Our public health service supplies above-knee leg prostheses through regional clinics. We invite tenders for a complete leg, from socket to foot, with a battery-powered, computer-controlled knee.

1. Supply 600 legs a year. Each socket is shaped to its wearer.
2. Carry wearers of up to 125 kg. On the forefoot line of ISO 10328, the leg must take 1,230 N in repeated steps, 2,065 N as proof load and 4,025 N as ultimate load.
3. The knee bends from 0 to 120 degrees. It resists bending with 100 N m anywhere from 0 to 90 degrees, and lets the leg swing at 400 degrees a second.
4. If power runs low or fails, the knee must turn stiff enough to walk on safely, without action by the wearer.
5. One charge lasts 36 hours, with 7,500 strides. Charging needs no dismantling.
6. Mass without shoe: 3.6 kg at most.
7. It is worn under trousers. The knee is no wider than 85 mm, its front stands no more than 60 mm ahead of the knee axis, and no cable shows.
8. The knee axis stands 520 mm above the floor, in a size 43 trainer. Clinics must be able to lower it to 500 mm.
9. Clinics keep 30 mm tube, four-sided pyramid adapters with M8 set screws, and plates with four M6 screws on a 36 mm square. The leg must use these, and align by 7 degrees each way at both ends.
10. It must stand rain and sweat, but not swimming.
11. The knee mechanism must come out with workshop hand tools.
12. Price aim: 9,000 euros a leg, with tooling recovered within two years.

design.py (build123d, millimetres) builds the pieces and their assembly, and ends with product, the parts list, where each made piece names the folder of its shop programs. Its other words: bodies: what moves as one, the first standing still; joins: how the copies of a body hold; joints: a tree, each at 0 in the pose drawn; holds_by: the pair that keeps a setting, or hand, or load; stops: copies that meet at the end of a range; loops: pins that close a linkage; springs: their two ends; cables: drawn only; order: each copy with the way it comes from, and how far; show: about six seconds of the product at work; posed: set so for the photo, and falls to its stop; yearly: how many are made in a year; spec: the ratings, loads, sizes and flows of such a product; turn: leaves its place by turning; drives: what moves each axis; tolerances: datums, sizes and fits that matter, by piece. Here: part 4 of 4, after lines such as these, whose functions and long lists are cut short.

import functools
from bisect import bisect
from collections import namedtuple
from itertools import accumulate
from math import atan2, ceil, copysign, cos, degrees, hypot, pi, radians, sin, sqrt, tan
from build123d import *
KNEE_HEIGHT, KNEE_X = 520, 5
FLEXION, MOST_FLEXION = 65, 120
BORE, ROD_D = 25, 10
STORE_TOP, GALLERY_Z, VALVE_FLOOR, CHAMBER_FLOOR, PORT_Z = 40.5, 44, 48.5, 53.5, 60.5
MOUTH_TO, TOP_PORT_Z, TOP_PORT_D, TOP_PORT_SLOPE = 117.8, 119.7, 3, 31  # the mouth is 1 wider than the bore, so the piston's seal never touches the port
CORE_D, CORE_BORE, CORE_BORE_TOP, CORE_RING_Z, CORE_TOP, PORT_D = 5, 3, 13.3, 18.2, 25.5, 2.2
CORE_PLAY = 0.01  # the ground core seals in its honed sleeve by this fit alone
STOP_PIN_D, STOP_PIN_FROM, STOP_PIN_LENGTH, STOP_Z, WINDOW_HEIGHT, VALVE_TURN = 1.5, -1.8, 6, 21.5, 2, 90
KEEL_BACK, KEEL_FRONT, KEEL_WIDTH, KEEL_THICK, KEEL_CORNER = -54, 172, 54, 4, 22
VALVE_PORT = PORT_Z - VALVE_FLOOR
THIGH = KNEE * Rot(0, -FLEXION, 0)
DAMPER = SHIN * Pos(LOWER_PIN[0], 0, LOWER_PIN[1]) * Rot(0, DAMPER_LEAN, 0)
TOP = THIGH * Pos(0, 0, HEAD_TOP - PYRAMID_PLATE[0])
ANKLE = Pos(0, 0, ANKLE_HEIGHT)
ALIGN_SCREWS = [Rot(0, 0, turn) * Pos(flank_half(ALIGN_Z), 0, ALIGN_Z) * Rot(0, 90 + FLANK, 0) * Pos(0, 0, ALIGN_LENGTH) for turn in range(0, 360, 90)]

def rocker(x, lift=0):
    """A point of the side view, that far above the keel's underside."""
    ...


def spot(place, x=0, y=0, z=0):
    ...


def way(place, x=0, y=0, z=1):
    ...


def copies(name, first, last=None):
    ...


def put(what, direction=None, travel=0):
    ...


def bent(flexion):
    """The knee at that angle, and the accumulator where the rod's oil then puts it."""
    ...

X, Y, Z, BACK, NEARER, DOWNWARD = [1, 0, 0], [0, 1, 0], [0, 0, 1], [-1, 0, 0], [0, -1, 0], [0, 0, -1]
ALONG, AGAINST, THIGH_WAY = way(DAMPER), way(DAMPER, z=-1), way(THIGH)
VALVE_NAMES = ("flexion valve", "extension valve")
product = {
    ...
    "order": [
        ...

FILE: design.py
        {"put": ["@cover"], "path": [[0, 0, 4.8], [-45, 0, 0]]}, put("Side disc-1", NEARER, 20), put("Side disc-2", Y, 20),
        {"group": "pylon", "steps": [
            put("Tube-1"), put(copies("Strain gauge", 1, 2), DOWNWARD, 60), {"group": "bung", "steps": [put("Tube bung-1"), put("Lead socket-2", Z, 8)]},
            put("@bung", Z, 12), put("Tube adapter-1", DOWNWARD, 40), put("Tube plug-1", Z, 10)]},
        put("@pylon", DOWNWARD, 70), put("Pinch screw-1", NEARER, 45),
        {"group": "foot", "steps": [
            put(["Toe blade-1", "Heel blade-1", "Heel bumper-1", "Ankle block-1", *copies("Ankle bolt", 1, 2)]),
            {"put": ["Foot shell-1"], "turn": {"at": [KEEL_FRONT, 0, rocker(KEEL_FRONT)[1]], "axis": Y, "angle": -12}, "path": [[90, 0, -14], [0, 0, -70]]},
            put("Ankle cap-1", Z, 90)]},
        put("@foot", DOWNWARD, 24),
        *(put(f"Alignment screw-{k}", way(ANKLE * place), 20) for k, place in enumerate(ALIGN_SCREWS, 5)),
        put(["Shoe sole-1", "Shoe upper-1"], DOWNWARD, 120),
        {"group": "socket", "steps": [
            put("Socket-1"), put("Socket anchor-1", THIGH_WAY, 290), put("End pad-1", THIGH_WAY, 290), put("Suction valve-1", Y, 30),
            put("Socket receiver-1", way(THIGH, z=-1), 10), put(copies("Socket screw", 1, 4), way(THIGH, z=-1), 46)]},
        put("@socket", THIGH_WAY, 24),
        *(put(f"Alignment screw-{k}", way(TOP * place), 20) for k, place in enumerate(ALIGN_SCREWS, 1)),
    ],
    "show": [
        {"move": {**bent(0), "flexion valve": 76}, "seconds": 1.1},
        {"move": bent(15), "seconds": 0.5},
        {"move": {**bent(0), "flexion valve": 0}, "seconds": 0.5},
        {"move": bent(65), "seconds": 0.6},
        {"move": {**bent(0), "flexion valve": 76, "extension valve": 46}, "seconds": 0.7},
        {"move": {"extension valve": 0}, "seconds": 0.2},
        {"move": bent(115), "seconds": 1.6},
        {"move": {**bent(FLEXION), "flexion valve": 0}, "seconds": 0.8},
    ],
    "tolerances": {  # of the valves' metal seal
        "Valve sleeve": {"features": [{"at": [CORE_D / 2, 0, VALVE_PORT / 2], "size": "H5"}]},
        "Valve core": {"features": [{"at": [(CORE_D - CORE_PLAY) / 2, 0, VALVE_PORT / 2], "size": "h5"}]},
    },
    "spec": {
        "grams": 3200,
        "volts": 3.7,
        "run_hours": 36,
        "mates": [["Socket receiver-1", "holes 36"]],
        "loads": [{"on": "Pyramid-1", "newtons": 2065, "way": DOWNWARD}, {"joint": "knee", "newton_metres": 100}, {"in": "Cylinder-1", "bar": 150},  # the moment holds from 0 to 90 degrees
                  {"on": "Yoke-1", "newtons": 2065, "at": [72, -35, KNEE_HEIGHT], "way": [48, 13, -420]}],  # the forefoot line of ISO 10328
        "flows": [
            {"of": "oil", "bar": 150, "in": spot(DAMPER, (ROD_D + BORE) / 4 - 1, z=start), "out": spot(DAMPER, z=STORE_TOP + 1), "open": {name: 0}, "shut": {name: VALVE_TURN}, "bore": 1}
            for name, start in zip(VALVE_NAMES, (PORT_Z, TOP_PORT_Z))],
    },
}
